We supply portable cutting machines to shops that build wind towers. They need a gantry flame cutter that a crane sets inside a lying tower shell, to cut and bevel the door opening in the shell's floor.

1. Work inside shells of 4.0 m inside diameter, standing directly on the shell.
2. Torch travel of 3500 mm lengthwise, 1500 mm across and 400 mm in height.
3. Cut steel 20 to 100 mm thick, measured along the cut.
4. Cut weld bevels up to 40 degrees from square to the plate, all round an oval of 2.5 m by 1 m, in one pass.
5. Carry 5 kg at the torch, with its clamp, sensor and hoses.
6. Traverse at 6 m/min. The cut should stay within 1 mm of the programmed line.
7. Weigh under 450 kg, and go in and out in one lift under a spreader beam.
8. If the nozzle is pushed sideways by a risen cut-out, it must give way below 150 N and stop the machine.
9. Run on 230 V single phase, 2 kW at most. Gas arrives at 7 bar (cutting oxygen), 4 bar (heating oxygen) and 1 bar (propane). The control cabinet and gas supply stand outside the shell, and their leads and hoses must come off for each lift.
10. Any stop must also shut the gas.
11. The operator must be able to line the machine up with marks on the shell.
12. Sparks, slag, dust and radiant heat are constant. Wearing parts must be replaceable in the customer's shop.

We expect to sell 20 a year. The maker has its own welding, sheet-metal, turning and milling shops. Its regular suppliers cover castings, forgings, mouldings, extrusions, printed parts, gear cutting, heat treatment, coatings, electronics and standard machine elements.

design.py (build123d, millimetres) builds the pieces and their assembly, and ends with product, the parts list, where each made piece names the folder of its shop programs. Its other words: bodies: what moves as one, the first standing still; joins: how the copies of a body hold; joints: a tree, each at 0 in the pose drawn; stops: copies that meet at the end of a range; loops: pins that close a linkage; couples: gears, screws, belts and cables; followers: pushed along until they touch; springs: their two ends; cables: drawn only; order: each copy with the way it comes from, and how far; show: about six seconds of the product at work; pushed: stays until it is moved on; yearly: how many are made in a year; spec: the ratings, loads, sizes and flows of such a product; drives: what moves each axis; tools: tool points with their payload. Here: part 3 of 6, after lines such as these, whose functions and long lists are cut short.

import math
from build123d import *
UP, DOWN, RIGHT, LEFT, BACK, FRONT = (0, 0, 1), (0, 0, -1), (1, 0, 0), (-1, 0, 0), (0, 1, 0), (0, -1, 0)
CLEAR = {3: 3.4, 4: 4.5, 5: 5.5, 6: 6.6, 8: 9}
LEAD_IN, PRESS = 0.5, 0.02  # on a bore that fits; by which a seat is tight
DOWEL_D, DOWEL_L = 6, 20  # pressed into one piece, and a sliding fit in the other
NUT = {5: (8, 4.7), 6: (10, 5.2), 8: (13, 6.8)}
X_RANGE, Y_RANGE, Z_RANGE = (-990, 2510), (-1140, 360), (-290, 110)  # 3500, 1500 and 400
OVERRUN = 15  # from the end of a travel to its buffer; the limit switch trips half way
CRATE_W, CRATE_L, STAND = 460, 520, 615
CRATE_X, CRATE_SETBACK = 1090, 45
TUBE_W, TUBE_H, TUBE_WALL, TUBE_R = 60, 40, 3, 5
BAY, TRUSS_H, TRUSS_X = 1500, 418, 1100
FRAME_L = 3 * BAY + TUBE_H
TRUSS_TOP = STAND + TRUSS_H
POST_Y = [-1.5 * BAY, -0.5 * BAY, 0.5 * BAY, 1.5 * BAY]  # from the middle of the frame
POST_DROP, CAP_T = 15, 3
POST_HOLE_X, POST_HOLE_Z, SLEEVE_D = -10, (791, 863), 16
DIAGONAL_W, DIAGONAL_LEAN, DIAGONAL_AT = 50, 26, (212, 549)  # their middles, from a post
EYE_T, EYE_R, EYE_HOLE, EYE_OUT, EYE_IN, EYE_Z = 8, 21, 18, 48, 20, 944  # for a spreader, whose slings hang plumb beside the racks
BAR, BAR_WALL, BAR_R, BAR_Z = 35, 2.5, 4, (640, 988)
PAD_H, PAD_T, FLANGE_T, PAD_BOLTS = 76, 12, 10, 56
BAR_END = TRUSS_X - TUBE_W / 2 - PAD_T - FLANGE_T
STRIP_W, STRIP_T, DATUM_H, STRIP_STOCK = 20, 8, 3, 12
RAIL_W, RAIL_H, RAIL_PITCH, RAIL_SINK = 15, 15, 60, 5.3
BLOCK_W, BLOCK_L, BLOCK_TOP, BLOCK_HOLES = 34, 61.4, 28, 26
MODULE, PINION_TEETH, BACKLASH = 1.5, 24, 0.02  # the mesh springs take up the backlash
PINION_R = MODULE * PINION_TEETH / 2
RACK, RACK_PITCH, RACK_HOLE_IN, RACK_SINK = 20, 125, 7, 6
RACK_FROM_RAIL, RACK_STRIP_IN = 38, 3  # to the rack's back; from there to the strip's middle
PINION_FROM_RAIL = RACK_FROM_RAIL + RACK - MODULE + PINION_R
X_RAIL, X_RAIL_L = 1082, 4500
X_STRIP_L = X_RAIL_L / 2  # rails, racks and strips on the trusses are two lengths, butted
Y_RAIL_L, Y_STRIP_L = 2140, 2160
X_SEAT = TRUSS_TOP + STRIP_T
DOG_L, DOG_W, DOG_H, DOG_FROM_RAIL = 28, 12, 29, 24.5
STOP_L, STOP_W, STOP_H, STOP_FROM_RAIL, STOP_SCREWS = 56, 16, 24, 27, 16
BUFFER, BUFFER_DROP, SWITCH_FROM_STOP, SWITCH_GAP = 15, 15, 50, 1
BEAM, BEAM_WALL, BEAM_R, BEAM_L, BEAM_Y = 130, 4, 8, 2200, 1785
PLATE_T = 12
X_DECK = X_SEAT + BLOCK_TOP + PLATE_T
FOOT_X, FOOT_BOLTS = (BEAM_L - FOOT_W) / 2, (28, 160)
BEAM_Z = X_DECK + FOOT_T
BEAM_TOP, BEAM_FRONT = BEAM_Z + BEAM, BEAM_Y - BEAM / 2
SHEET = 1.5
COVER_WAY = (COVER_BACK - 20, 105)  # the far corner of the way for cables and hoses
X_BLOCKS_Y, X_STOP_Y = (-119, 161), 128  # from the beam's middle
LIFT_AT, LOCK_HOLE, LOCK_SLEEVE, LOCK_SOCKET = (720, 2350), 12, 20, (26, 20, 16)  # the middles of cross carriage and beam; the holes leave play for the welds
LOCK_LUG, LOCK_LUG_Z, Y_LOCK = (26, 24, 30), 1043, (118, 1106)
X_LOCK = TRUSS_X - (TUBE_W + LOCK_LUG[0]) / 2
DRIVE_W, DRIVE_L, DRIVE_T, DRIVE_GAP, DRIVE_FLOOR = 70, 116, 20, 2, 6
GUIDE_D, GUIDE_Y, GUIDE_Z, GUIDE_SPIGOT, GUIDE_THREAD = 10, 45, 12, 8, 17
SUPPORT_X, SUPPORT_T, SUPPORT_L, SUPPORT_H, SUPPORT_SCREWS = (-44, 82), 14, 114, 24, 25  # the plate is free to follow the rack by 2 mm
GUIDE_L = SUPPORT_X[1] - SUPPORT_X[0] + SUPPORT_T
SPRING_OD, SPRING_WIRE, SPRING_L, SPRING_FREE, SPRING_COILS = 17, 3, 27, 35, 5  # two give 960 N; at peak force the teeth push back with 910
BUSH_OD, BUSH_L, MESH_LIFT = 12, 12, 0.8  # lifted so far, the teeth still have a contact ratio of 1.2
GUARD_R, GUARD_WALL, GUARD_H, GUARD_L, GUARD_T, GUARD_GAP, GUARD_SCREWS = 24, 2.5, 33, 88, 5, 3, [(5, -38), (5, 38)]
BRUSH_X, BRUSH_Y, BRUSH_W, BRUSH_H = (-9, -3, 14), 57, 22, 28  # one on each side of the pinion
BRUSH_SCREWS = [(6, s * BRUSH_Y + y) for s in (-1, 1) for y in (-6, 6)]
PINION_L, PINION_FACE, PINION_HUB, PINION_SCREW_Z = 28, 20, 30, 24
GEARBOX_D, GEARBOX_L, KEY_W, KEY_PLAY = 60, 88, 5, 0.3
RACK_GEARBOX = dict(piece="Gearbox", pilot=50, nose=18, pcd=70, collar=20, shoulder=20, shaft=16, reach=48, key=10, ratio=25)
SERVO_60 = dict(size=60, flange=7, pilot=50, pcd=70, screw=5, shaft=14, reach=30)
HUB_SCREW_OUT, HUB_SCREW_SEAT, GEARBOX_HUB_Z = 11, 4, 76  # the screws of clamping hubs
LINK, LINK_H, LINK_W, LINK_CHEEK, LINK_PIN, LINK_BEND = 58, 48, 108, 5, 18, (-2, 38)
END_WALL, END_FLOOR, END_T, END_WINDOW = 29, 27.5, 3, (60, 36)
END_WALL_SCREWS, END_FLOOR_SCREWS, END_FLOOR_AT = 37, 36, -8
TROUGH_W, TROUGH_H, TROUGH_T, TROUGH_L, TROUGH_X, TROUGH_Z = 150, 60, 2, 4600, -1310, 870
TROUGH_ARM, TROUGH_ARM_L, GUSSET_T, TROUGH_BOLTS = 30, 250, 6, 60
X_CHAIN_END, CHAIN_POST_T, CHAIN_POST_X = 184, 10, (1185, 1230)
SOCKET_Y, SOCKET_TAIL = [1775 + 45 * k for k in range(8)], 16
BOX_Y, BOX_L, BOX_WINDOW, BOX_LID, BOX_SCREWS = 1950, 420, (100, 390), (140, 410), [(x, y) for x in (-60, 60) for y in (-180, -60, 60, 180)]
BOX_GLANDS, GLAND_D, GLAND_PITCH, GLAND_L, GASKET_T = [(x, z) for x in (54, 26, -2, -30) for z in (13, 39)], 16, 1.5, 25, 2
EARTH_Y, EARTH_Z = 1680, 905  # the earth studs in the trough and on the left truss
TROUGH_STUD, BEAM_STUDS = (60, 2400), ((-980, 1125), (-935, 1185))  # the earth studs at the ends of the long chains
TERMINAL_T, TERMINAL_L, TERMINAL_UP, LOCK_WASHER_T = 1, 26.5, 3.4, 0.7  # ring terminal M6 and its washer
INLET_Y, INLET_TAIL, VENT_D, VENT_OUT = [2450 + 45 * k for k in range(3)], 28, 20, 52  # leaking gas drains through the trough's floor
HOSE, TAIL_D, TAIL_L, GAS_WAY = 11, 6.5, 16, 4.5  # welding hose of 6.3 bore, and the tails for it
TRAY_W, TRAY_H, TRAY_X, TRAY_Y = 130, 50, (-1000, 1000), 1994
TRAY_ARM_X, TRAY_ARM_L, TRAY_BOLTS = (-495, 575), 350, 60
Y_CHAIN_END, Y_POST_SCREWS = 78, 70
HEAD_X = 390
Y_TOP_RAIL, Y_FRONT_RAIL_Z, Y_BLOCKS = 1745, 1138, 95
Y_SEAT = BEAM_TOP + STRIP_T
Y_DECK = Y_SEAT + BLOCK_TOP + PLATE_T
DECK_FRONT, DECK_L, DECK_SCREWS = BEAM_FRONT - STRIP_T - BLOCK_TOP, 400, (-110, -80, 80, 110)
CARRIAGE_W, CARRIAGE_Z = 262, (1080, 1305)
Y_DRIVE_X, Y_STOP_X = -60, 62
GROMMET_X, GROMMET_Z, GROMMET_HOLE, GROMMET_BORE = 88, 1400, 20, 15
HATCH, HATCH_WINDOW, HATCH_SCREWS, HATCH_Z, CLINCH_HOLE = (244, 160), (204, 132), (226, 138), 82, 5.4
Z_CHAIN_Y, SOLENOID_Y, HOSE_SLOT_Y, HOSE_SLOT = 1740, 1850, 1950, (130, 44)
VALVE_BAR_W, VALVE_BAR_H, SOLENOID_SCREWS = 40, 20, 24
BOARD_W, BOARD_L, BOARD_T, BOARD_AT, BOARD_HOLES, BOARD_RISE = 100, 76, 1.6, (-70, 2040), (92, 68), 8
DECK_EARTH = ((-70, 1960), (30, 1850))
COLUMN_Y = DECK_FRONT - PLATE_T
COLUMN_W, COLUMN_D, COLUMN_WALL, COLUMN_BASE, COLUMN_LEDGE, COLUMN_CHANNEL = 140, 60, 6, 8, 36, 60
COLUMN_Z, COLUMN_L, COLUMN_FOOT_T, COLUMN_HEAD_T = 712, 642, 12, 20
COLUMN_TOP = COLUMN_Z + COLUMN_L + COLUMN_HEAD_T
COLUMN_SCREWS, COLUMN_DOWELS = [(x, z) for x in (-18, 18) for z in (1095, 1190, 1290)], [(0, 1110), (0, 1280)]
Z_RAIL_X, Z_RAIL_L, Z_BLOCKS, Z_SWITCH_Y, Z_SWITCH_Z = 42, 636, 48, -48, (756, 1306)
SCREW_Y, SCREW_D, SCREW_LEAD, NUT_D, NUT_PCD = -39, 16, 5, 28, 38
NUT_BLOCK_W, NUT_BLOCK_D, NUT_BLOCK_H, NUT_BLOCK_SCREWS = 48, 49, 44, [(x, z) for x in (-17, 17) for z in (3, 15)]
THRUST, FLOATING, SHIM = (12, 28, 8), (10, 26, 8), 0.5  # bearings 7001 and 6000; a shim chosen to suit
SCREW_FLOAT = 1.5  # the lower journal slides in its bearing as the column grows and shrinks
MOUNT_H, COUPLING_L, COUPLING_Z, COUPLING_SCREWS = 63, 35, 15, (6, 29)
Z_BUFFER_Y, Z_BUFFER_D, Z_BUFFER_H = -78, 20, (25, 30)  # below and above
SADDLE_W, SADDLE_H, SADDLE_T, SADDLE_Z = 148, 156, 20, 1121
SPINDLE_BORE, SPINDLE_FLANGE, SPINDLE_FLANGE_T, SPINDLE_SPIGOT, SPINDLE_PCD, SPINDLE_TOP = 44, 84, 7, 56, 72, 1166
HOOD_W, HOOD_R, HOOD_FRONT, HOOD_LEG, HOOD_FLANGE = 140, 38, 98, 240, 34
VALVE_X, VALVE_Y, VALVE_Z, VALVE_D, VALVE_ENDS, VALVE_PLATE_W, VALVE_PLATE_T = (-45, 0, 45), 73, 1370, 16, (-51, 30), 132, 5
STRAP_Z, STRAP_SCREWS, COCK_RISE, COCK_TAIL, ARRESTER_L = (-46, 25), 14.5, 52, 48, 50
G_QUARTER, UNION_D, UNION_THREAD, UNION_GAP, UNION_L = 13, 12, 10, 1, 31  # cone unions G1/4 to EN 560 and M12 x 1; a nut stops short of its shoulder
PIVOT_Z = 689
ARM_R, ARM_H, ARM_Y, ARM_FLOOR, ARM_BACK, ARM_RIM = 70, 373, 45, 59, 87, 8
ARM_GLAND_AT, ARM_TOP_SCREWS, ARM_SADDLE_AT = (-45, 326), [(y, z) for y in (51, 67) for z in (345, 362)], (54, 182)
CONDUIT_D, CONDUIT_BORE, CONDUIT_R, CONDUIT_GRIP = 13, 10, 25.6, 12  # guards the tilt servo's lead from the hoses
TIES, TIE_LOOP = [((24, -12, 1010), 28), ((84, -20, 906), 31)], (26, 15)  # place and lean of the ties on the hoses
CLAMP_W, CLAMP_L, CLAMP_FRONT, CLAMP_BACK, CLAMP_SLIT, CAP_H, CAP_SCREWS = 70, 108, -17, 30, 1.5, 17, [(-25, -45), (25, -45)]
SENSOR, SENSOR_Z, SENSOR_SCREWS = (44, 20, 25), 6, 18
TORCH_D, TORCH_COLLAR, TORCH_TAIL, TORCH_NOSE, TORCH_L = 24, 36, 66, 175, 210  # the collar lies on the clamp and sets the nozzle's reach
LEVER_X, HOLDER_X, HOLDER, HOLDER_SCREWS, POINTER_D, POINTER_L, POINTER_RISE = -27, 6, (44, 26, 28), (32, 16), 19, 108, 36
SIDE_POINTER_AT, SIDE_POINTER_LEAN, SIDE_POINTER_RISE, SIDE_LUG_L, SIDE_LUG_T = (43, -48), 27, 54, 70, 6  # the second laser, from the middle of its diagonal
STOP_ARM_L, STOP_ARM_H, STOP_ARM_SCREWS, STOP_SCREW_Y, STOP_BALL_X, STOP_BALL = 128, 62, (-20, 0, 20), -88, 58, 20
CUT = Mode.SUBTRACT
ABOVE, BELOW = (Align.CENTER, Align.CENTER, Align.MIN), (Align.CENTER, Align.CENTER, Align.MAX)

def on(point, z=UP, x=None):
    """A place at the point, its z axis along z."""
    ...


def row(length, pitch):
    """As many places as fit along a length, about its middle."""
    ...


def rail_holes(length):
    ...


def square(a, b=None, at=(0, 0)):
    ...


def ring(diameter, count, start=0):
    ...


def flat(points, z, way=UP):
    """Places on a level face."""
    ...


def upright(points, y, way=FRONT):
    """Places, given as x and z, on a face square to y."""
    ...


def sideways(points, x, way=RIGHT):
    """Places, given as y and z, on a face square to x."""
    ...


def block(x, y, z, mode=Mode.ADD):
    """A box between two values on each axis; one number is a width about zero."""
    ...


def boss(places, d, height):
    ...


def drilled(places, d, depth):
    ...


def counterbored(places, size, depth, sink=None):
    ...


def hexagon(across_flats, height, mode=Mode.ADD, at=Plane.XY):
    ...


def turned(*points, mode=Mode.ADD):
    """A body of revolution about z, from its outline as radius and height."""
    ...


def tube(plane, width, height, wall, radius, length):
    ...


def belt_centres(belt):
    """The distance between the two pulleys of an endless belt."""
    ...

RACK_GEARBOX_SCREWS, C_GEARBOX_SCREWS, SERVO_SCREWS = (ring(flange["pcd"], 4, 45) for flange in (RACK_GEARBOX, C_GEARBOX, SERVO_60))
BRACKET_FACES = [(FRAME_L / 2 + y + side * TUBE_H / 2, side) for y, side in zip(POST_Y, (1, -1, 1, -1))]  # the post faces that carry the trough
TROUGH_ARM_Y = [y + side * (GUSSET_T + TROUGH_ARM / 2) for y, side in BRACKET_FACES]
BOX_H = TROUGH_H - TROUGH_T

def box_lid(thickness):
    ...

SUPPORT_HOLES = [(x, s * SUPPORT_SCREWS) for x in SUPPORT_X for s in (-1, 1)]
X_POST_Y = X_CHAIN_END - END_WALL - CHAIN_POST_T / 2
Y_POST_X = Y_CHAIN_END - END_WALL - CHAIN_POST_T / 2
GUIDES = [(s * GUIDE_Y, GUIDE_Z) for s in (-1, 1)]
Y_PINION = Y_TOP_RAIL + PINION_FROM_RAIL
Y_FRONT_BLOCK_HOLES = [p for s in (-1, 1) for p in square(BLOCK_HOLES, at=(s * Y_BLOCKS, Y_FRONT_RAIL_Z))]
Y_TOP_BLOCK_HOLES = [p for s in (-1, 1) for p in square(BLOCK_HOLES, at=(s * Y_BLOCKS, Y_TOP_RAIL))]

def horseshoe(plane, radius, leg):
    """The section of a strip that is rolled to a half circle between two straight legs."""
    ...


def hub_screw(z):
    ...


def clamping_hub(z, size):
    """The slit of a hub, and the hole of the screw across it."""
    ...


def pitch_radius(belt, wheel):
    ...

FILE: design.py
def make_pulley(belt, wheel, bore, hub, key=None, screwed=True):
    """About the end of its hub; the teeth lie below. A key is given by its width and the radius of its top."""
    tip = pitch_radius(belt, wheel) - 0.12 * belt["pitch"]
    start = belt["hub"] + belt["flange"]
    with BuildPart() as pulley:
        with BuildSketch(Plane.XY.offset(-start)):
            Circle(tip)
            with PolarLocations(tip, belt[wheel]):
                Rectangle(2.2 * belt["depth"], 0.62 * belt["pitch"], mode=CUT)
        extrude(amount=-belt["face"])
        Cylinder(hub / 2, belt["hub"], align=BELOW)
        boss(flat([(0, 0)], -start) + flat([(0, 0)], -start - belt["face"] - belt["flange"]), 2 * tip + belt["pitch"], belt["flange"])
        Hole(bore / 2)
        if screwed:
            drilled([on((0, -hub / 2, -belt["hub"] / 2), FRONT)], belt["screw"], hub / 2)
        if key:
            block((0, key[1] + KEY_PLAY), key[0], 80, CUT)
    return pulley.part


def make_belt(belt):
    r1, r2, centres = pitch_radius(belt, "large"), pitch_radius(belt, "small"), belt_centres(belt)
    lean = math.asin((r1 - r2) / centres)
    with BuildPart() as band:
        with BuildSketch():
            for grow, mode in ((0.24 * belt["pitch"], Mode.ADD), (-0.12 * belt["pitch"], CUT)):
                a, b = [((r + grow) * math.cos(lean), y + (r + grow) * math.sin(lean)) for r, y in ((r1, 0), (r2, centres))]
                with BuildLine():
                    Line(a, b)
                    ThreePointArc(b, (0, centres + r2 + grow), (-b[0], b[1]))
                    Line((-b[0], b[1]), (-a[0], a[1]))
                    ThreePointArc((-a[0], a[1]), (0, -r1 - grow), a)
                make_face(mode=mode)
        extrude(amount=belt["width"] / 2, both=True)
    return band.part


SCREW_SHOULDER = COLUMN_TOP - 2 * THRUST[2]


def make_ball_screw():
    """About its shoulder under the thrust bearings."""
    low, r = COLUMN_Z - SCREW_SHOULDER, SCREW_D / 2
    neck, journal = low + SCREW_FLOAT, (FLOATING[0] - 0.01) / 2
    with BuildPart() as screw:
        turned((0, low - 11), (journal, low - 11), (journal, neck), (r - 0.8, neck), (r, neck + 0.8), (r, 0), (THRUST[0] / 2, 0), (THRUST[0] / 2, 30), (5, 30), (5, 45), (0, 45))
    return screw.part


def make_ball_nut():
    """About the face of its flange under the nut block."""
    with BuildPart() as nut:
        Cylinder(24, 10, align=BELOW)
        block(48, 40, (-10, 0), Mode.INTERSECT)
        Cylinder(NUT_D / 2, 40, align=ABOVE)
        Hole(SCREW_D / 2 + 0.05)
        drilled(flat(ring(NUT_PCD, 4, 45), 0), CLEAR[5], 10)
    return nut.part


def make_coupling():
    with BuildPart() as coupling:
        turned((5, 0), (15, 0), (15, 12), (13, 12), (13, 23), (15, 23), (15, COUPLING_L), (7, COUPLING_L), (7, 16), (5, 16))
        for z in COUPLING_SCREWS:
            clamping_hub(z, 3)
    return coupling.part


def link_cheeks(inner):
    """Where the side plates lie across the chain: the inner pair of one link runs in the outer pair of the next."""
    half = LINK_W / 2
    y = (half - 2 * LINK_CHEEK, half - LINK_CHEEK - 0.15) if inner else (half - LINK_CHEEK, half)
    return [y, (-y[1], -y[0])]


def cheek_pair(inner, pin, root):
    for y in link_cheeks(inner):
        block((pin, root), y, LINK_H)
        boss([on((pin, y[0], 0), BACK)], LINK_H, y[1] - y[0])
    drilled([on((pin, -LINK_W / 2, 0), FRONT)], LINK_PIN + (0 if inner else 0.15), LINK_W)


def make_chain_link():
    middle = LINK / 2
    with BuildPart() as link:
        cheek_pair(False, 0, middle)
        cheek_pair(True, LINK, middle)
        for s in (-1, 1):
            block((middle - 4, middle + 4), (s * (LINK_W / 2 - 2 * LINK_CHEEK), s * LINK_W / 2), LINK_H)
            block((middle - 10, middle + 10), LINK_W - 4 * LINK_CHEEK - 1, (s * LINK_H / 2, s * (LINK_H / 2 - 4)))  # cross bars
            block((middle - 4, middle + 4), LINK_W, (s * LINK_H / 2, s * (LINK_H / 2 - 4)))
    return link.part


def make_chain_pins():
    """The two pins of one hinge as one piece."""
    with BuildPart() as pins:
        inside = LINK_W / 2 - 2 * LINK_CHEEK
        boss([on((0, inside, 0), BACK), on((0, -inside, 0), FRONT)], LINK_PIN, 2 * LINK_CHEEK + 0.5)
        boss([on((0, inside, 0), FRONT), on((0, -inside, 0), BACK)], LINK_PIN + 3, 1)  # their collars
    return pins.part


def make_chain_end(fixed):
    with BuildPart() as end:
        cheek_pair(fixed, 0, -END_WALL)
        block((-END_WALL, END_T - END_WALL), LINK_W, (-END_FLOOR, LINK_H / 2))
        block((-END_WALL, 2), LINK_W, (-END_FLOOR, END_T - END_FLOOR))
        block((-END_WALL, END_T - END_WALL), *END_WINDOW, CUT)
        drilled(sideways([(s * END_WALL_SCREWS, 0) for s in (-1, 1)], END_T - END_WALL), CLEAR[5], END_T)
        drilled(flat([(END_FLOOR_AT, s * END_FLOOR_SCREWS) for s in (-1, 1)], END_T - END_FLOOR), CLEAR[5], END_T)
    return end.part


def make_panel_fitting(d, outside, inside, tail, left_hand=False):
    """A socket or gas inlet with its collar on z = 0 and its thread toward -z."""
    with BuildPart() as fitting:
        turned((0, -inside), (tail / 2, -inside), (tail / 2, -10), (d / 2, -10), (d / 2, outside), (0, outside))
        hexagon(d + 6, 4)
        if left_hand:  # the notched corners that mark a fuel fitting
            turned((d / 2 + 3.2, 1.4), (d, 1.4), (d, 2.6), (d / 2 + 3.2, 2.6), mode=CUT)
        drilled([on((0, 0, outside))], d - 4, outside - 6)
        Hole(GAS_WAY / 2)
    return fitting.part


def make_hose_clip():
    """About its middle, with the worm toward +x."""
    with BuildPart() as clip:
        Cylinder(HOSE / 2 + 0.6, 5)
        block((HOSE / 2, HOSE / 2 + 6), 9, 7)
        boss([on((HOSE / 2 + 3, 0, 0), FRONT)], 5.5, 9)
        Hole(HOSE / 2)
    return clip.part


CONE = (2.8, 4.5, 3)  # the 60 degree seat of a union: its two radii and its depth


def cone_stub(place, d):
    """A male thread with the seat in its end."""
    boss([place], d, UNION_GAP + UNION_THREAD)
    with Locations(place * Pos(0, 0, UNION_GAP + UNION_THREAD)):
        Cone(*CONE, align=BELOW, mode=CUT)


def cone_socket(place, d):
    """The bore of a union nut, and the nose that it draws into the seat."""
    drilled([place], d, UNION_THREAD + UNION_GAP)
    boss([place * Pos(0, 0, -UNION_THREAD - UNION_GAP)], 2 * CONE[1], UNION_GAP)
    with Locations(place * Pos(0, 0, -UNION_THREAD) * Rot(180, 0, 0)):
        Cone(*CONE, align=BELOW)


SOLENOID_PORT_Z, SOLENOID_REACH, SOLENOID_BODY_H, COIL_H = 15, 38, 46, 40


def make_solenoid_valve():
    with BuildPart() as valve:
        block(26, 38, (0, 28))
        boss([on((0, 0, 28))], 22, SOLENOID_BODY_H - 28)
        boss([on((0, 0, 28))], 12, SOLENOID_BODY_H + COIL_H - 22)
        boss([on((0, TAIL_L - SOLENOID_REACH, SOLENOID_PORT_Z), BACK)], 14, 2 * (SOLENOID_REACH - TAIL_L))
        boss([on((0, -SOLENOID_REACH, SOLENOID_PORT_Z), BACK)], TAIL_D, 2 * SOLENOID_REACH)
        drilled([on((0, -SOLENOID_REACH, SOLENOID_PORT_Z), FRONT)], GAS_WAY, 2 * SOLENOID_REACH)
        drilled(flat([(0, s * SOLENOID_SCREWS / 2) for s in (-1, 1)], 0, DOWN), 4, 9.5)
    return valve.part


def make_solenoid_coil():
    with BuildPart() as coil:
        with BuildSketch(Plane.XY.offset(SOLENOID_BODY_H)):
            RectangleRounded(30, 34, 6)
            Circle(6, mode=CUT)
        extrude(amount=COIL_H)
    return coil.part


SOLENOID_LEAD = (0, 32, SOLENOID_BODY_H + COIL_H + 6)


def make_solenoid_plug():
    with BuildPart() as cap:
        block(21, (17, 45), (SOLENOID_BODY_H + 6, SOLENOID_BODY_H + COIL_H - 6))
        boss([on(SOLENOID_LEAD, DOWN)], 12, 12)
    return cap.part


COCK_NUT = on((0, 0, VALVE_ENDS[1] + UNION_GAP - COCK_RISE), DOWN)
VALVE_STUBS = [on((0, 0, VALVE_ENDS[0]), DOWN), on((0, 0, VALVE_ENDS[1]))]
VALVE_BACK, ARRESTER_STUB = HOOD_FRONT - VALVE_PLATE_T - VALVE_Y, on((0, 0, -ARRESTER_L), DOWN)


def make_shut_off_cock():
    """About its spindle; the union nut below lets it face the front."""
    with BuildPart() as cock:
        root = COCK_TAIL - TAIL_L
        turned((0, -12), (7.5, -12), (10, -7), (10, 9), (7, 12), (7, root - 2), (TAIL_D / 2, root), (TAIL_D / 2, COCK_TAIL), (0, COCK_TAIL))
        hexagon(17, 13, at=Plane.XY.offset(15))
        hexagon(17, 12, at=Plane.XY.offset(COCK_NUT.position.Z))
        boss([on((0, 0, 0), FRONT)], 8, 24)
        cone_socket(COCK_NUT, G_QUARTER)
        Hole(GAS_WAY / 2)
    return cock.part


def make_needle_valve():
    with BuildPart() as valve:
        (low, high), r = VALVE_ENDS, VALVE_D / 2
        turned((0, low), (r, low), (r, -16), (10.5, -12), (10.5, 12), (r, 16), (r, high), (0, high))
        boss([on((0, 0, 0), FRONT)], 16, 22)
        boss([on((0, 0, 0), FRONT)], 8, 36)
        for z in STRAP_Z:  # the pads that it lies on
            block(10, (0, VALVE_BACK), (z - 4, z + 4))
        for place in VALVE_STUBS:
            cone_stub(place, G_QUARTER)
        Hole(GAS_WAY / 2)
    return valve.part


def make_valve_strap():
    """About the valve's axis."""
    with BuildPart() as strap:
        extrude(horseshoe(Plane.XY, VALVE_D / 2 + SHEET, VALVE_BACK), amount=2.5, both=True)
        for s in (-1, 1):
            block((s * VALVE_D / 2, s * (STRAP_SCREWS + 4.5)), (VALVE_BACK - SHEET, VALVE_BACK), 9)
        drilled(upright([(s * STRAP_SCREWS, 0) for s in (-1, 1)], VALVE_BACK - SHEET), CLEAR[4], SHEET)
    return strap.part


def make_flashback_arrester():
    with BuildPart() as arrester:
        Cylinder(8.5, ARRESTER_L, align=BELOW)
        hexagon(17, -14)
        hexagon(17, 10, at=Plane.XY.offset(-ARRESTER_L))
        cone_socket(on((0, 0, 0)), G_QUARTER)
        cone_stub(ARRESTER_STUB, UNION_D)
        Hole(GAS_WAY / 2)
    return arrester.part


def make_hose_union():
    """About the mouth of its nut; its ferrule is crimped on the braided hose, over a 5 mm tail."""
    with BuildPart() as union:
        turned((0, 13), (5.5, 13), (5.5, UNION_L - 1), (4.5, UNION_L), (0, UNION_L))
        hexagon(15, 13)
        cone_socket(on((0, 0, 0), DOWN), UNION_D)
        Hole(GAS_WAY / 2)
    return union.part


def make_knob(d, height):
    with BuildPart() as knob:
        r = d / 2
        turned((4, 0), (0.6 * r + 1, 0), (r, 0.4 * height), (r, height - 1), (r - 1, height), (0.7 * r, height), (0.45 * r, height - 2), (0, height - 2), (0, height / 2), (4, height / 2))
    return knob.part


TORCH_STUBS = flat(ring(TORCH_COLLAR - UNION_D, 3, 90), TORCH_TAIL)


def make_torch():
    with BuildPart() as torch:
        r = TORCH_D / 2
        turned((0, TORCH_TAIL), (TORCH_COLLAR / 2, TORCH_TAIL), (TORCH_COLLAR / 2, CLAMP_L / 2), (r, CLAMP_L / 2), (r, 25 - TORCH_NOSE), (r - 2, 25 - TORCH_NOSE), (r - 2, -TORCH_NOSE), (0, -TORCH_NOSE))
        hexagon(20.5, 23, at=Plane.XY.offset(-TORCH_NOSE))  # nozzle nut
        for place in TORCH_STUBS:
            cone_stub(place, UNION_D)
            drilled([place * Pos(0, 0, UNION_GAP + UNION_THREAD)], GAS_WAY, 19)
        with Locations((0, 0, TORCH_TAIL - 6)), PolarLocations(9.5, 3, 90):  # the three gas ways step inward, and meet behind the nozzle
            Box(5, 3, 3, mode=CUT)
        drilled(flat(ring(14, 3, 90), TORCH_TAIL - 4), 4, TORCH_TAIL + TORCH_NOSE - 26)
        drilled([on((0, 0, -TORCH_NOSE), DOWN)], 12, 24)
    return torch.part


def make_cutting_nozzle():
    with BuildPart() as nozzle:
        turned((1, -TORCH_L), (2.5, -TORCH_L), (5.5, 12 - TORCH_L), (5.5, -TORCH_NOSE - 1), (6, -TORCH_NOSE), (6, 18 - TORCH_NOSE), (1, 18 - TORCH_NOSE))
    return nozzle.part


def make_laser_scanner():
    with BuildPart() as sensor:
        block(SENSOR[0], (-SENSOR[1], 0), SENSOR[2])
        drilled(upright([(s * SENSOR_SCREWS, 0) for s in (-1, 1)], -SENSOR[1]), CLEAR[3], SENSOR[1])
        drilled([on((0, -SENSOR[1] / 2, -SENSOR[2] / 2), DOWN)], 8, 1)  # its window
    return sensor.part


def make_cable_gland():
    with BuildPart() as gland:
        turned((0, -5), (4, -5), (4, 0), (5.5, 0), (5.5, 11), (4, 14), (0, 14))
        hexagon(12, 4)
        Hole(2.5)
    return gland.part


def make_gland(grips=0):
    """M16, for a lead, or for a conduit that goes so far in."""
    with BuildPart() as gland:
        r = GLAND_D / 2
        turned((0, -8), (r, -8), (r, 0), (7.6, 3.5), (7.6, 5.5), (10.6, 5.5), (10.6, GLAND_L - 6), (7.6, GLAND_L), (0, GLAND_L))
        hexagon(19, 3.5)
        Hole(5)
        if grips:
            drilled([on((0, 0, GLAND_L))], CONDUIT_D, grips)
    return gland.part


CONDUIT = [(9, 9, SPINDLE_TOP + 4), (9, 9, 976), (ARM_GLAND_AT[0], -26, 976), *[(ARM_GLAND_AT[0], y, PIVOT_Z + ARM_GLAND_AT[1]) for y in (6, ARM_Y - GLAND_L + CONDUIT_GRIP)]]


def make_lead_conduit():
    with BuildPart() as conduit:
        with BuildLine() as path:
            FilletPolyline(*CONDUIT, radius=CONDUIT_R)
        with BuildSketch(Plane(CONDUIT[0], z_dir=DOWN)):
            Circle(CONDUIT_D / 2)
            Circle(CONDUIT_BORE / 2, mode=CUT)
        sweep(path=path.line)
    return conduit.part


def make_cable_tie():
    with BuildPart() as tie:
        with BuildSketch():
            SlotOverall(*(size + 2.4 for size in TIE_LOOP))
            with Locations((-TIE_LOOP[0] / 2 - 3, 0)):
                Rectangle(5, 6)
            SlotOverall(*TIE_LOOP, mode=CUT)
        extrude(amount=1.8, both=True)
    return tie.part


def make_tie_saddle():
    with BuildPart() as saddle:
        with BuildSketch():
            RectangleRounded(10, 16, 3)
        extrude(amount=10)
        block(10, 8, (3, 8), CUT)  # the tie's way
        counterbored([on((0, 0, 10))], 4, 10, 7)
    return saddle.part


def make_box_gasket():
    """As it is squeezed, from 3 thick."""
    with BuildPart() as gasket:
        add(box_lid(GASKET_T))
        block(*BOX_WINDOW, (0, GASKET_T), CUT)
    return gasket.part


def make_beam_edge_guard():
    """About the beam's end."""
    with BuildPart() as edging:
        tube(Plane.XY.offset(-5), BEAM - 2 * BEAM_WALL, BEAM - 2 * BEAM_WALL, 2, BEAM_R - BEAM_WALL, 10)
        tube(Plane.XY.offset(1), BEAM, BEAM, BEAM_WALL + 2, BEAM_R, 2)
    return edging.part


def make_cover_edge_guard():
    """On a cover's inner wall, over the way for cables and hoses."""
    along, edge = (BEAM / 2 + 3, COVER_WAY[0] - 1), COVER_WAY[1]
    with BuildPart() as edging:
        block(along, (edge - 1.5, edge + 6), (-1.5, SHEET + 1.5))
        block(along, (edge, edge + 6), (0, SHEET), CUT)
    return edging.part


def make_edge_guard():
    """In the hose slot, about the top of the sheet."""
    with BuildPart() as edging:
        for grow, z, height, mode in ((0, -SHEET, SHEET, Mode.ADD), (4, 0, 1.5, Mode.ADD), (4, -SHEET, -1.5, Mode.ADD), (-3, -2 * SHEET, 3 * SHEET, CUT)):
            with BuildSketch(Plane.XY.offset(z)):
                SlotOverall(HOSE_SLOT[0] + grow, HOSE_SLOT[1] + grow)
            extrude(amount=height, mode=mode)
    return edging.part


def make_clinch_nut():
    with BuildPart() as nut:
        turned((2, -0.9), (CLINCH_HOLE / 2, -0.9), (CLINCH_HOLE / 2, 0), (3.95, 0), (3.95, 2), (2, 2))
    return nut.part


def make_weld_stud():
    with BuildPart() as stud:
        turned((0, 0), (3.75, 0), (3.75, 1), (3, 1), (3, 10), (0, 10))
    return stud.part


def make_ring_terminal():
    """About its ring; the wire leaves along x."""
    with BuildPart() as terminal:
        Cylinder(6, TERMINAL_T, align=ABOVE)
        block((0, 14), 4, (0, TERMINAL_T))
        boss([on((13, 0, TERMINAL_UP), RIGHT)], 6.7, TERMINAL_L - 13)
        drilled([on((0, 0, TERMINAL_T))], 6.4, TERMINAL_T)
    return terminal.part


def make_grommet():
    with BuildPart() as grommet:
        bore, hole, lip = GROMMET_BORE / 2, GROMMET_HOLE / 2, GROMMET_HOLE / 2 + 2
        turned((bore, 2), (lip, 2), (lip, 0), (hole, 0), (hole, -SHEET), (lip, -SHEET), (lip, -SHEET - 2), (bore, -SHEET - 2))
    return grommet.part


def make_laser_pointer():
    with BuildPart() as pointer:
        r = POINTER_D / 2
        turned((0, 2 - POINTER_L), (r - 3, 2 - POINTER_L), (r - 3, -POINTER_L), (r, -POINTER_L), (r, -1), (r - 1, 0), (0, 0))
    return pointer.part


def make_clamping_lever():
    with BuildPart() as lever:
        turned((0, -10), (2.5, -10), (2.5, 0), (4.5, 0), (4.5, 4), (6.5, 5), (6.5, 17), (0, 18))
        with BuildSketch(Plane.XZ):
            Polygon((0, 9), (8, 11), (30, 19), (30, 22), (0, 17), align=None)
        extrude(amount=3.5, both=True)
    return lever.part


def make_ball_knob():
    with BuildPart() as knob:
        Sphere(STOP_BALL / 2)
        block(STOP_BALL, STOP_BALL, (-STOP_BALL, -8), CUT)
        drilled([on((0, 0, -8), DOWN)], 8, 9)
    return knob.part


def make_star_knob():
    with BuildPart() as knob:
        turned((0, 0), (8, 0), (8, 6), (15, 9), (15, 18), (12, 20), (0, 20))
        drilled(flat(ring(38, 7), 20), 12, 14)
        drilled([on((0, 0, 0), DOWN)], 8, 11)
    return knob.part


def make_stop_rod():
    with BuildPart() as rod:
        Cylinder(4, 80, align=BELOW)
    return rod.part


# ---------------------------------------------------------------- where each copy lies, in the order of assembly
PLACES, BODIES, JOINS, JOINTS, COUPLES, STOPS, LOOPS, SPRINGS, ORDER = {}, {"frame": []}, [], [], [], [], [], [], []
HERE, FLIP = Location(), Rot(180, 0, 0)


def point(place, local=(0, 0, 0)):
    return [round(v, 3) for v in (place * Pos(*local)).position]

def heading(place, local=UP):
    return [round(b - a, 5) + 0.0 for a, b in zip(place.position, (place * Pos(*local)).position)]


def name(piece, body, place):
    PLACES.setdefault(piece, []).append(place)
    BODIES.setdefault(body, []).append(f"{piece}-{len(PLACES[piece])}")
    return BODIES[body][-1]


def fit(steps, piece, body, places, frame=HERE, way=UP, travel=60):
    """Puts copies at places within a frame; each comes from the way given in its own coordinates."""
    names, by_way = [], {}
    for place in places if isinstance(places, list) else [places]:
        names.append(name(piece, body, frame * place))
        by_way.setdefault(tuple(heading(frame * place, way)), []).append(names[-1])
    steps += [{"put": copies, "from": list(w), "travel": travel} for w, copies in by_way.items()]
    return names if isinstance(places, list) else names[0]


def screws(steps, size, body, places, frame=HERE, kind="Cap"):
    lock = ", thread lock" if kind in ("Button", "Set") else ""  # too short to keep their preload by stretch
    return fit(steps, f"{kind} screw {size}{lock}", body, places, frame, travel=int(size.split("x")[1]) + 8)


def unit(steps, parts, place, way=UP, travel=120):
    """Puts the parts of one bought unit, each with its body, in one step."""
    names = [name(piece, body, place) for piece, body in parts]
    steps.append({"put": names, "from": heading(place, way), "travel": travel})
    return names


def bring(steps, group, inner, way=UP, travel=300):
    """Builds a group aside, and brings it in."""
    steps += [{"group": group, "steps": inner}, {"put": ["@" + group], "from": list(way), "travel": travel}]


def join(kind, copies, *others):
    JOINS.extend([a, b, kind] for a in ([copies] if isinstance(copies, str) else copies) for b in others)


def joint(title, kind, base, place, axis=UP, **more):
    JOINTS.append({"name": title, "type": kind, "on": base, "moves": more.pop("moves", title), "at": point(place), "axis": heading(place, axis), **more})


def dowels(steps, body, host, places, frame=HERE, proud=DOWEL_L / 2):
    join("press", fit(steps, "Dowel", body, [place * Pos(0, 0, proud - DOWEL_L) for place in places], frame, travel=DOWEL_L), host)


def earth_lug(steps, body, place, stud=False):
    """A lug on a masked spot, under a serrated washer. Gives the end of its barrel, and the way that its wire leaves."""
    lug = place * Pos(0, 0, 1 if stud else 0)
    fit(steps, "Ring terminal", body, lug, travel=15)
    fit(steps, "Lock washer", body, Pos(0, 0, TERMINAL_T), lug, travel=15)
    fit(steps, "Nut M6" if stud else "Hexagon screw M6x10", body, Pos(0, 0, TERMINAL_T + LOCK_WASHER_T), lug, travel=15)
    return lug * Pos(TERMINAL_L, 0, TERMINAL_UP)


def profile_rail(steps, piece, body, place, length):
    rail = fit(steps, piece, body, place)
    screws(steps, "M4x16", body, flat([(x, 0) for x in rail_holes(length)], RAIL_H - RAIL_SINK), place)
    return rail


def rack(steps, piece, body, place, length):
    bar = fit(steps, piece, body, place)
    screws(steps, "M5x20", body, flat([(x, RACK_HOLE_IN) for x in row(length, RACK_PITCH)], RACK - RACK_SINK), place)
    return bar


def geared_servo(steps, title, body, output_body, place, motor, box):
    """A gearbox about its output face, and the servo on it; the plug points along x."""
    rotor, top = f"{title} rotor", place[0] * Pos(0, 0, GEARBOX_L)
    case = name(f"{box['piece']} case", body, place[0])
    output, hub = name(f"{box['piece']} output", output_body, place[1]), name(f"{box['piece']} input", rotor, place[0])
    steps.append({"put": [case, output, hub], "from": list(UP), "travel": 80})
    servo = unit(steps, [(f"{motor} case", body), (f"{motor} shaft", rotor)], top, travel=50)
    screws(steps, "M5x16", body, flat(SERVO_SCREWS, SERVO_60["flange"]), top)
    fit(steps, "Cap screw M4x12", rotor, hub_screw(GEARBOX_HUB_Z), place[0], travel=45)
    join("clamp", hub, servo[1])
    joint(rotor, "hinge", body, top)
    COUPLES.append({"follows": rotor, "drive": output_body, "ratio": box["ratio"], "between": [hub, output], "unit": True})
    return servo, output


def pinion_guard(steps, body, place):
    fit(steps, "Pinion guard", body, Pos(0, 0, -PLATE_T), place, DOWN)
    fit(steps, "Rack brush", body, [Pos(0, s * BRUSH_Y, -PLATE_T) for s in (-1, 1)], place, DOWN)
    screws(steps, "M4x12", body, flat(GUARD_SCREWS + BRUSH_SCREWS, -PLATE_T - GUARD_T, DOWN), place)


def rack_drive(steps, title, body, axis, place, bar, motor):
    """A gearbox plate that slides on two shafts. Once it is mounted, two nuts load the springs, which press the pinion's teeth into the rack's."""
    mesh, wheel, inner = f"{title} mesh", f"{title} pinion", []
    piece, number = bar.rsplit("-", 1)
    along = (PLACES[piece][int(number) - 1].inverse() * place).position.X
    phase = -math.degrees(math.remainder(along, math.pi * MODULE) / PINION_R)  # a tooth stands in the nearest gap
    face = place * Pos(0, 0, DRIVE_GAP + DRIVE_FLOOR)
    shaft = face * Rot(0, 0, phase)
    plate = fit(inner, "Drive plate", mesh, place)
    for s, way in ((1, RIGHT), (-1, LEFT)):
        join("press", fit(inner, "Guide bush", mesh, sideways(GUIDES, s * (DRIVE_W / 2 - LEAD_IN - BUSH_L), way), place, travel=20), plate)
    servo, output = geared_servo(inner, title, mesh, wheel, (face, shaft), motor, RACK_GEARBOX)
    screws(inner, "M5x16", mesh, flat(RACK_GEARBOX_SCREWS, -DRIVE_FLOOR, DOWN), face)
    mount = shaft * Pos(0, 0, -RACK_GEARBOX["reach"])
    pinion = fit(inner, "Pinion", wheel, mount, way=DOWN)
    screws(inner, "M4x6", wheel, [on((0, RACK_GEARBOX["shaft"] / 2 + 6, PINION_SCREW_Z), BACK)], mount, "Set")
    fork = []
    support = fit(fork, "Guide support", body, Pos(SUPPORT_X[0], 0, 0), place)
    join("press", fit(fork, "Guide shaft", body, sideways(GUIDES, SUPPORT_X[0] - SUPPORT_T / 2), place, travel=20), support)
    bring(inner, f"{title} guide shafts", fork, heading(place, LEFT), GUIDE_L)
    coils = fit(inner, "Mesh spring", body, sideways(GUIDES, DRIVE_W / 2), place)
    fit(inner, "Spring nut, thread lock", body, sideways(GUIDES, DRIVE_W / 2 + SPRING_L), place, travel=30)
    outer = []
    limit = screws(outer, "M6x45", body, on((DRIVE_W / 2 + MESH_LIFT + 4, 0, GUIDE_Z), LEFT), place, "Hexagon")
    fit(outer, "Nut M6", body, on((SUPPORT_X[1] - SUPPORT_T / 2, 0, GUIDE_Z), LEFT), place, DOWN, 20)
    fit(outer, "Guide support", body, Location((SUPPORT_X[1], 0, 0), (0, 0, 180)), place, LEFT, 15)
    bring(inner, f"{title} outer support", outer, heading(place, RIGHT), 60)
    bring(steps, f"{title} drive", inner, travel=260)
    screws(steps, "M5x35", body, flat(SUPPORT_HOLES, SUPPORT_H), place)
    joint(mesh, "slide", body, place * Pos(0, 0, GUIDE_Z), RIGHT, range=[0, MESH_LIFT])
    joint(wheel, "hinge", mesh, face)
    STOPS.extend([{"joint": mesh, "at": 0, "between": [pinion, bar]}, {"joint": mesh, "at": MESH_LIFT, "between": [plate, limit]}])
    SPRINGS.extend({"copy": coil, "from": [mesh, point(place, (DRIVE_W / 2, y, z))], "to": [body, point(place, (DRIVE_W / 2 + SPRING_L, y, z))]} for coil, (y, z) in zip(coils, GUIDES))
    travel = Vector(next(j["axis"] for j in JOINTS if j["name"] == axis))
    COUPLES.append({"follows": wheel, "drive": axis, "ratio": math.degrees(travel.dot(Vector(heading(place, BACK))) / PINION_R), "between": [pinion, bar]})
    return servo, face * Pos(0, 0, GEARBOX_L)


def end_stop(steps, body, place, switches):
    """Two buffers and the limit switches under a carriage plate; the place is on the plate's top, x along the travel."""
    under = place * Pos(0, 0, -PLATE_T)
    fit(steps, "Stop block", body, under, way=DOWN)
    screws(steps, "M5x20", body, flat([(s * STOP_SCREWS / 2, 0) for s in (-1, 1)], 0), place)
    fit(steps, "Buffer", body, [on((s * STOP_L / 2, 0, -BUFFER_DROP), way) for s, way in ((1, RIGHT), (-1, LEFT))], under, travel=15)
    ends = [place * Pos(s * SWITCH_FROM_STOP, 0, 0) for s in switches]
    fit(steps, "Limit switch", body, ends)
    return ends


def lock_screw(size, body, place):
    """A screw on its sleeve, as at work; the place is the sleeve's seat."""
    fit(ORDER, "Lock sleeve", body, HERE, place)
    screws(ORDER, size, body, Pos(0, 0, LOCK_SLEEVE), place, "Hexagon")


STOP_REACH = STOP_L / 2 + BUFFER + OVERRUN + DOG_L / 2

# The stand and the two trusses, MIG welded in a jig; but for dogs, lugs and stud, the left truss is the right one turned end for end
MIDDLE = Pos(0, FRAME_L / 2, 0)
TRUSS_EARTH = MIDDLE * on((-TRUSS_X - TUBE_W / 2, POST_Y[1], EARTH_Z), LEFT, UP)
SIDE_DIAGONAL = MIDDLE * Location((TRUSS_X, POST_Y[2] - DIAGONAL_AT[1], STAND + TRUSS_H / 2), (-DIAGONAL_LEAN, 0, 0))
SIDE_LUG = SIDE_DIAGONAL * Location((SIDE_POINTER_AT[0], -TUBE_H / 2 - SIDE_LUG_T, SIDE_POINTER_AT[1]), (0, SIDE_POINTER_LEAN, 0))
crates = [unit(ORDER, [("Crate", "frame"), ("Crate edging", "frame")], Pos(x * CRATE_X, y, 0))[0] for x in (1, -1) for y in (CRATE_SETBACK + CRATE_L / 2, FRAME_L - CRATE_SETBACK - CRATE_L / 2)]
for side, title in ((1, "right truss"), (-1, "left truss")):
    truss, steps = MIDDLE * Rot(0, 0, 90 - 90 * side) * Pos(TRUSS_X, 0, 0), []
    lower = fit(steps, "Chord", "frame", Pos(0, 0, STAND + TUBE_H / 2), truss)
    middle = fit(steps, "Middle post", "frame", flat([(0, y) for y in POST_Y[1:3]], STAND + TUBE_H), truss)
    bay = [(DIAGONAL_AT[0], -1), (DIAGONAL_AT[1], 1), (BAY - DIAGONAL_AT[1], -1), (BAY - DIAGONAL_AT[0], 1)]
    web = fit(steps, "Diagonal", "frame", [Location((0, y + at, STAND + TRUSS_H / 2), (lean * DIAGONAL_LEAN, 0, 0)) * Rot(0, 0, 90 + 90 * lean) for y in POST_Y[:3] for at, lean in bay], truss, RIGHT, 80)
    upper = fit(steps, "Chord", "frame", Pos(0, 0, TRUSS_TOP - TUBE_H / 2), truss)
    ends = fit(steps, "End post", "frame", flat([(0, y) for y in POST_Y[::3]], STAND - POST_DROP), truss, RIGHT, 80)
    join("weld", middle + web + ends, lower, upper)
    for y, upright_post, face in zip(POST_Y, (ends[0], *middle, ends[1]), (1, -1, 1, -1)):
        way = BACK if face > 0 else FRONT
        join("weld", fit(steps, "Post sleeve", "frame", upright([(POST_HOLE_X, z) for z in POST_HOLE_Z], y - face * TUBE_H / 2, way), truss, travel=50), upright_post)
        join("weld", fit(steps, "Lifting eye", "frame", on((EYE_OUT, y + face * TUBE_H / 2, EYE_Z), way), truss, RIGHT, 90), upright_post)
        join("weld", fit(steps, "Bar pad" if upright_post in ends else "Bare pad", "frame", sideways([(y, z) for z in BAR_Z], -TUBE_W / 2, LEFT), truss), upright_post)
        if upright_post in ends:
            join("weld", fit(steps, "Post cap", "frame", Pos(0, y, TRUSS_TOP - CAP_T), truss), upright_post)
        else:
            join("weld", fit(steps, "Truss foot", "frame", on((0, y, STAND), DOWN), truss), lower)
    if side > 0:
        join("weld", fit(steps, "Pointer lug", "frame", SIDE_LUG, way=FRONT, travel=20), web[6])
    else:
        join("weld", fit(steps, "Earth stud", "frame", TRUSS_EARTH, travel=20), middle[1])
    track = truss * on((X_RAIL - TRUSS_X, 0, TRUSS_TOP), UP, FRONT)
    for piece, out in (("Truss rail strip", 0), ("Truss rack strip", RACK_FROM_RAIL + RACK_STRIP_IN)):
        join("weld", [fit(steps, piece, "frame", Pos(s * X_STRIP_L / 2, out, 0), track) for s in (-1, 1)], upper)
    dogs = [BEAM_Y + X_STOP_Y + end + s * STOP_REACH for s, end in zip((-1, 1), X_RANGE)]
    join("weld", fit(steps, "Stop dog", "frame", [on((side * (X_RAIL + DOG_FROM_RAIL), y, TRUSS_TOP), UP, BACK) for y in dogs]), upper)
    join("weld", fit(steps, "Lock lug", "frame", Pos(side * X_LOCK, LIFT_AT[1], LOCK_LUG_Z), way=LEFT if side > 0 else RIGHT), upper)
    bring(ORDER, title, steps, travel=100)
    join("rests", lower, *crates[1 - side:3 - side])

for end, way in ((POST_Y[0], FRONT), (POST_Y[-1], BACK)):
    for z in BAR_Z:
        bar, steps = MIDDLE * Pos(0, end, z), []
        flanges = [on((-BAR_END, 0, 0), LEFT), on((BAR_END, 0, 0), RIGHT)]
        cross = fit(steps, "End bar", "frame", bar)
        join("weld", fit(steps, "Bar flange", "frame", flanges, bar), cross)
        bring(ORDER, cross.lower(), steps, way, 80)
        screws(ORDER, "M8x20", "frame", [f * on((0, s * PAD_BOLTS / 2, 0), DOWN) for f in flanges for s in (-1, 1)], bar, "Hexagon")

# The trough of the lengthwise chain, with the connection box for the cabinet's leads, and the gas inlets outside it
for (y, face), arm_y in zip(BRACKET_FACES, TROUGH_ARM_Y):
    steps, bolt_x, way = [], -TRUSS_X - POST_HOLE_X, BACK if face > 0 else FRONT
    gusset = fit(steps, "Trough gusset", "frame", on((bolt_x, y + face * GUSSET_T / 2, POST_HOLE_Z[1]), FRONT))
    arm = fit(steps, "Trough arm", "frame", Pos(TROUGH_X + (TROUGH_ARM_L - TROUGH_W) / 2, arm_y, TROUGH_Z - TROUGH_ARM / 2))
    join("weld", arm, gusset)
    bring(ORDER, arm.lower(), steps, LEFT, 150)
    screws(ORDER, "M8x55", "frame", upright([(bolt_x, z) for z in POST_HOLE_Z], y - face * TUBE_H, FRONT if face > 0 else BACK))
    fit(ORDER, "Nut M8", "frame", upright([(bolt_x, z) for z in POST_HOLE_Z], y + face * GUSSET_T, way), travel=14)
BOX, trough_stud = Pos(TROUGH_X, BOX_Y, TROUGH_Z + TROUGH_T), on((TROUGH_X + TROUGH_STUD[0], TROUGH_STUD[1], TROUGH_Z + TROUGH_T), UP, BACK)
steps, box_steps = [], []
trough = fit(steps, "Chain trough", "frame", on((TROUGH_X, TROUGH_L / 2, TROUGH_Z), UP, BACK))
connection_box = fit(box_steps, "Connection box", "frame", BOX)
join("press", fit(box_steps, "Clinch nut", "frame", flat(BOX_SCREWS, BOX_H - TROUGH_T, DOWN), BOX, travel=10), connection_box)
bring(steps, "connection box", box_steps, travel=80)
join("weld", [connection_box, fit(steps, "Earth stud", "frame", trough_stud)], trough)
bring(ORDER, "trough", steps, travel=100)
trough_bolts = [(TROUGH_X + s * TROUGH_BOLTS / 2, y) for y in TROUGH_ARM_Y for s in (-1, 1)]
screws(ORDER, "M4x8", "frame", flat(trough_bolts, TROUGH_Z + TROUGH_T), kind="Button")
PANEL_X, PANEL_Z = TROUGH_X - TROUGH_W / 2, TROUGH_Z + TROUGH_H / 2
fittings = [("Control socket", "Socket nut", SOCKET_Y[:1]), ("Servo socket", "Socket nut", SOCKET_Y[1:7]), ("Signal socket", "Socket nut", SOCKET_Y[7:])]
for piece, nut, places in (*fittings, ("Oxygen inlet", "Gas inlet nut", INLET_Y[:2]), ("Fuel inlet", "Gas inlet nut", INLET_Y[2:])):
    fit(ORDER, piece, "frame", sideways([(y, PANEL_Z) for y in places], PANEL_X, LEFT), travel=30)
    fit(ORDER, nut, "frame", sideways([(y, PANEL_Z) for y in places], PANEL_X + TROUGH_T), travel=30)
fit(ORDER, "Hose clip", "frame", [on((PANEL_X + INLET_TAIL - TAIL_L / 2, y, PANEL_Z), RIGHT, UP) for y in INLET_Y], travel=20)
fit(ORDER, "Box gland", "frame", upright(BOX_GLANDS, BOX_L / 2, BACK), BOX, travel=15)
fit(ORDER, "Gland nut", "frame", upright(BOX_GLANDS, BOX_L / 2 - TROUGH_T), BOX, travel=15)
join("glue", fit(ORDER, "Box gasket", "frame", Pos(0, 0, BOX_H), BOX), connection_box)
fit(ORDER, "Connection box lid", "frame", Pos(0, 0, BOX_H + GASKET_T), BOX)
screws(ORDER, "M4x10", "frame", flat(BOX_SCREWS, BOX_H + GASKET_T + SHEET), BOX, "Button")
steps, stud = [], on((PANEL_X + TROUGH_T, EARTH_Y, PANEL_Z), RIGHT, FRONT)  # the cabinet's earth lead goes between the two outer nuts
lug = stud * Pos(0, 0, NUT[6][1])
screws(steps, "M6x25", "frame", Pos(0, 0, TERMINAL_T + LOCK_WASHER_T), lug, "Hexagon")
fit(steps, "Lock washer", "frame", Pos(0, 0, TERMINAL_T), lug, DOWN, 30)
fit(steps, "Ring terminal", "frame", lug, way=DOWN, travel=30)
fit(steps, "Nut M6", "frame", stud, way=DOWN, travel=30)
bring(ORDER, "trough earth", steps, RIGHT, 30)
FRAME_LUGS = [lug * Pos(TERMINAL_L, 0, TERMINAL_UP), earth_lug(ORDER, "frame", TRUSS_EARTH, True), earth_lug(ORDER, "frame", trough_stud, True)]
for k in (0, 1):
    fit(ORDER, "Nut M6", "frame", sideways([(EARTH_Y, PANEL_Z)], PANEL_X - k * NUT[6][1], LEFT), travel=25)

# Rails, racks and end carriages
joint("X", "slide", "frame", Pos(X_RAIL, BEAM_Y, X_SEAT + RAIL_H), BACK, moves="gantry", range=list(X_RANGE))
x_drives, x_switches = [], []
for side, title in ((1, "right"), (-1, "left")):
    track = MIDDLE * Rot(0, 0, 90 - 90 * side) * on((X_RAIL, 0, X_SEAT), UP, FRONT)
    profile_rail(ORDER, "X rail", "frame", track, X_RAIL_L)
    bar = rack(ORDER, "X rack", "frame", track * Pos(0, RACK_FROM_RAIL, 0), X_RAIL_L)
    lock_screw("M8x65", "frame", on((side * X_LOCK, LIFT_AT[1], LOCK_LUG_Z - LOCK_LUG[2]), DOWN))
    for y in X_BLOCKS_Y[::-1]:
        fit(ORDER, "Guide block", "gantry", on((side * X_RAIL, BEAM_Y + y, X_SEAT), UP, BACK), way=LEFT, travel=BEAM_Y + y + 40)
    deck, steps = Pos(side * X_RAIL, BEAM_Y, X_DECK), []
    fit(steps, "End carriage plate", "gantry", deck * Location((0, 0, -PLATE_T / 2), (0, 90 - 90 * side, 0)))
    x_switches += end_stop(steps, "gantry", deck * on((side * STOP_FROM_RAIL, X_STOP_Y, 0), UP, BACK), (-1, 1) if side < 0 else (-1,))
    drive = deck * Location((side * PINION_FROM_RAIL, 0, 0), (0, 0, 90 - 90 * side))
    pinion_guard(steps, "gantry", drive)
    x_drives.append((f"{title} X", "gantry", "X", drive, bar, "X servo"))
    if side < 0:
        fit(steps, "Gantry chain post", "gantry", Pos(TROUGH_X, BEAM_Y + X_POST_Y, X_DECK))
        screws(steps, "M5x20", "gantry", flat([(-x, BEAM_Y + X_POST_Y) for x in CHAIN_POST_X], X_DECK - PLATE_T, DOWN))
    bring(ORDER, f"{title} end carriage", steps, travel=100)
    screws(ORDER, "M4x16", "gantry", flat([p for y in X_BLOCKS_Y for p in square(BLOCK_HOLES, at=(0, y))], 0), deck)

# The beam
steps = []
beam = fit(steps, "Beam", "gantry", Pos(0, BEAM_Y, BEAM_Z + BEAM / 2))
top_track, front_track = Pos(0, Y_TOP_RAIL, BEAM_TOP), on((0, BEAM_FRONT, Y_FRONT_RAIL_Z), FRONT)
join("weld", fit(steps, "Beam rail strip", "gantry", [top_track, front_track]), beam)
join("weld", fit(steps, "Beam rack strip", "gantry", top_track * Pos(0, RACK_FROM_RAIL + RACK_STRIP_IN, 0)), beam)
join("weld", fit(steps, "Stop dog", "gantry", flat([(HEAD_X + Y_STOP_X + end + s * STOP_REACH, DOG_FROM_RAIL) for s, end in zip((-1, 1), Y_RANGE)], 0), top_track), beam)
join("weld", fit(steps, "Beam foot", "gantry", flat([(s * FOOT_X, BEAM_Y) for s in (-1, 1)], BEAM_Z, DOWN)), beam)
join("weld", fit(steps, "Lock socket", "gantry", on((LIFT_AT[0] + Y_LOCK[0], BEAM_FRONT, Y_LOCK[1]), FRONT)), beam)
join("weld", fit(steps, "Tray arm", "gantry", flat([(x, BEAM_FRONT + TRAY_ARM_L / 2) for x in TRAY_ARM_X], BEAM_Z - BAR / 2), way=DOWN), beam)
beam_studs = [on((x, BEAM_FRONT + BEAM, z), BACK, way) for (x, z), way in zip(BEAM_STUDS, (LEFT, RIGHT))]
join("weld", fit(steps, "Earth stud", "gantry", beam_studs), beam)
join("glue", fit(steps, "Beam edge guard", "gantry", [on((s * BEAM_L / 2, BEAM_Y, BEAM_Z + BEAM / 2), way) for s, way in ((1, RIGHT), (-1, LEFT))], travel=15), beam)
bring(ORDER, "beam", steps, travel=200)
BEAM_LUGS = [earth_lug(ORDER, "gantry", place, True) for place in beam_studs]
screws(ORDER, "M8x20", "gantry", flat([p for s in (-1, 1) for p in square(*FOOT_BOLTS, at=(s * FOOT_X, BEAM_Y))], BEAM_Z))
fit(ORDER, "Chain tray", "gantry", Pos(0, TRAY_Y, BEAM_Z))
tray_bolts = [(x, TRAY_Y + s * TRAY_BOLTS / 2) for x in TRAY_ARM_X for s in (-1, 1)]
screws(ORDER, "M4x8", "gantry", flat(tray_bolts, BEAM_Z + TROUGH_T), kind="Button")
joint("Y", "slide", "gantry", Pos(HEAD_X, Y_TOP_RAIL, Y_SEAT + RAIL_H), RIGHT, moves="carriage", range=list(Y_RANGE))
for track in (top_track * Pos(0, 0, STRIP_T), front_track * Pos(0, 0, STRIP_T)):
    profile_rail(ORDER, "Y rail", "gantry", track, Y_RAIL_L)
    for x in (HEAD_X - Y_BLOCKS, HEAD_X + Y_BLOCKS):
        fit(ORDER, "Guide block", "carriage", track * Pos(x, 0, 0), way=RIGHT, travel=Y_RAIL_L / 2 - x + 40)
y_rack = rack(ORDER, "Y rack", "gantry", top_track * Pos(0, RACK_FROM_RAIL, STRIP_T), Y_RAIL_L)
(right_servo, RIGHT_MOTOR), (left_servo, LEFT_MOTOR) = (rack_drive(ORDER, *drive) for drive in x_drives)

# The cross carriage
CARRIAGE, steps = Pos(HEAD_X, 0, 0), []
fit(steps, "Carriage deck", "carriage", Pos(0, DECK_FRONT, Y_DECK), CARRIAGE)
y_switches = end_stop(steps, "carriage", CARRIAGE * Pos(Y_STOP_X, Y_TOP_RAIL + STOP_FROM_RAIL, Y_DECK), (-1, 1))
drive = CARRIAGE * on((Y_DRIVE_X, Y_PINION, Y_DECK), UP, BACK)
pinion_guard(steps, "carriage", drive)
fit(steps, "Carriage chain post", "carriage", on((Y_POST_X, TRAY_Y, Y_DECK), UP, BACK), CARRIAGE)
screws(steps, "M5x20", "carriage", flat([(Y_POST_X, TRAY_Y + s * Y_POST_SCREWS / 2) for s in (-1, 1)], Y_DECK - PLATE_T, DOWN), CARRIAGE)
bring(ORDER, "carriage deck", steps, travel=100)
screws(ORDER, "M4x16", "carriage", flat(Y_TOP_BLOCK_HOLES, Y_DECK), CARRIAGE)
steps = []
dowels(steps, "carriage", fit(steps, "Carriage front plate", "carriage", Pos(0, COLUMN_Y, CARRIAGE_Z[0]), CARRIAGE), upright(COLUMN_DOWELS, COLUMN_Y), CARRIAGE, COLUMN_BASE)
bring(ORDER, "carriage front plate", steps, FRONT, 60)
screws(ORDER, "M4x16", "carriage", upright(Y_FRONT_BLOCK_HOLES, COLUMN_Y), CARRIAGE)
screws(ORDER, "M6x25", "carriage", upright([(x, Y_DECK - PLATE_T / 2) for x in DECK_SCREWS], COLUMN_Y), CARRIAGE)
lock_screw("M8x45", "carriage", CARRIAGE * on((Y_LOCK[0], COLUMN_Y, Y_LOCK[1]), FRONT))
y_servo, Y_MOTOR = rack_drive(ORDER, "Y", "carriage", "Y", drive, y_rack, "Y and C servo")
DECK_LUGS = [earth_lug(ORDER, "carriage", CARRIAGE * on((*at, Y_DECK), UP, way)) for at, way in zip(DECK_EARTH, (RIGHT, FRONT))]
BOARD = CARRIAGE * Pos(*BOARD_AT, Y_DECK + BOARD_RISE)
fit(ORDER, "Board spacer", "carriage", flat(square(*BOARD_HOLES), -BOARD_RISE), BOARD)
fit(ORDER, "Valve board", "carriage", BOARD)
screws(ORDER, "M3x16", "carriage", flat(square(*BOARD_HOLES), BOARD_T), BOARD)

# The lift
COLUMN = CARRIAGE * Pos(0, COLUMN_Y, 0)
SCREW, SADDLE = COLUMN * Pos(0, SCREW_Y, 0), COLUMN * Pos(0, 0, SADDLE_Z)
joint("Z", "slide", "carriage", SADDLE * Pos(Z_RAIL_X, -COLUMN_LEDGE - RAIL_H, 0), moves="lift", range=list(Z_RANGE))
joint("ball screw", "hinge", "carriage", SCREW * Pos(0, 0, SCREW_SHOULDER))
fit(ORDER, "Lift column", "carriage", Pos(0, 0, COLUMN_Z), COLUMN, FRONT, 100)
screws(ORDER, "M6x16", "carriage", upright(COLUMN_SCREWS, -COLUMN_BASE), COLUMN)
for x in (-Z_RAIL_X, Z_RAIL_X):
    profile_rail(ORDER, "Z rail", "carriage", COLUMN * on((x, -COLUMN_LEDGE, COLUMN_Z + COLUMN_L / 2), FRONT, UP), Z_RAIL_L)
    for z in (-Z_BLOCKS, Z_BLOCKS):
        fit(ORDER, "Guide block", "lift", on((x, -COLUMN_LEDGE, z), FRONT, UP), SADDLE, RIGHT, 330)
z_switches = [COLUMN * place for place in sideways([(Z_SWITCH_Y, z) for z in Z_SWITCH_Z], -COLUMN_W / 2, LEFT)]
fit(ORDER, "Lift switch", "carriage", z_switches)
steps = []
column_head = fit(steps, "Column head", "carriage", Pos(0, 0, COLUMN_TOP - COLUMN_HEAD_T), COLUMN)
fit(steps, "Bearing shim", "carriage", Pos(0, 0, SCREW_SHOULDER - SHIM), SCREW, travel=30)
thrust = [unit(steps, [("Thrust bearing outer ring", "carriage"), ("Thrust bearing inner ring", "ball screw")], SCREW * Pos(0, 0, SCREW_SHOULDER + k * THRUST[2]), travel=30) for k in (0, 1)]
fit(steps, "Upper lift buffer", "carriage", on((0, Z_BUFFER_Y, COLUMN_TOP - COLUMN_HEAD_T), DOWN), COLUMN)
nut_steps, nut_seat = [], SCREW * Pos(0, 0, SADDLE_Z - NUT_BLOCK_H / 2)
ball_screw, ball_nut = name("Ball screw", "ball screw", SCREW * Pos(0, 0, SCREW_SHOULDER)), name("Ball nut", "lift", nut_seat)
nut_steps.append({"put": [ball_screw, ball_nut]})
fit(nut_steps, "Nut block", "lift", Pos(0, 0, SADDLE_Z), SCREW, travel=330)
screws(nut_steps, "M5x20", "lift", flat(ring(NUT_PCD, 4, 45), -10, DOWN), nut_seat)
bring(steps, "screw and nut", nut_steps, DOWN, 60)
fit(steps, "Screw lock nut", "ball screw", Pos(0, 0, COLUMN_TOP), SCREW)
fit(steps, "Motor mount", "carriage", Pos(0, 0, COLUMN_TOP), SCREW)
screws(steps, "M5x25", "carriage", flat(SERVO_SCREWS, COLUMN_TOP - COLUMN_HEAD_T + 5.5, DOWN), SCREW)
coupling = fit(steps, "Coupling", "ball screw", Pos(0, 0, COLUMN_TOP + COUPLING_Z), SCREW)
Z_MOTOR = SCREW * Pos(0, 0, COLUMN_TOP + MOUNT_H)
z_servo = unit(steps, [("Z servo case", "carriage"), ("Z servo shaft", "ball screw")], Z_MOTOR, travel=50)
screws(steps, "M5x16", "carriage", flat(SERVO_SCREWS, SERVO_60["flange"]), Z_MOTOR)
fit(steps, "Cap screw M3x12", "ball screw", [hub_screw(COLUMN_TOP + COUPLING_Z + z) for z in COUPLING_SCREWS], SCREW, travel=45)
bring(ORDER, "lift drive", steps, travel=680)
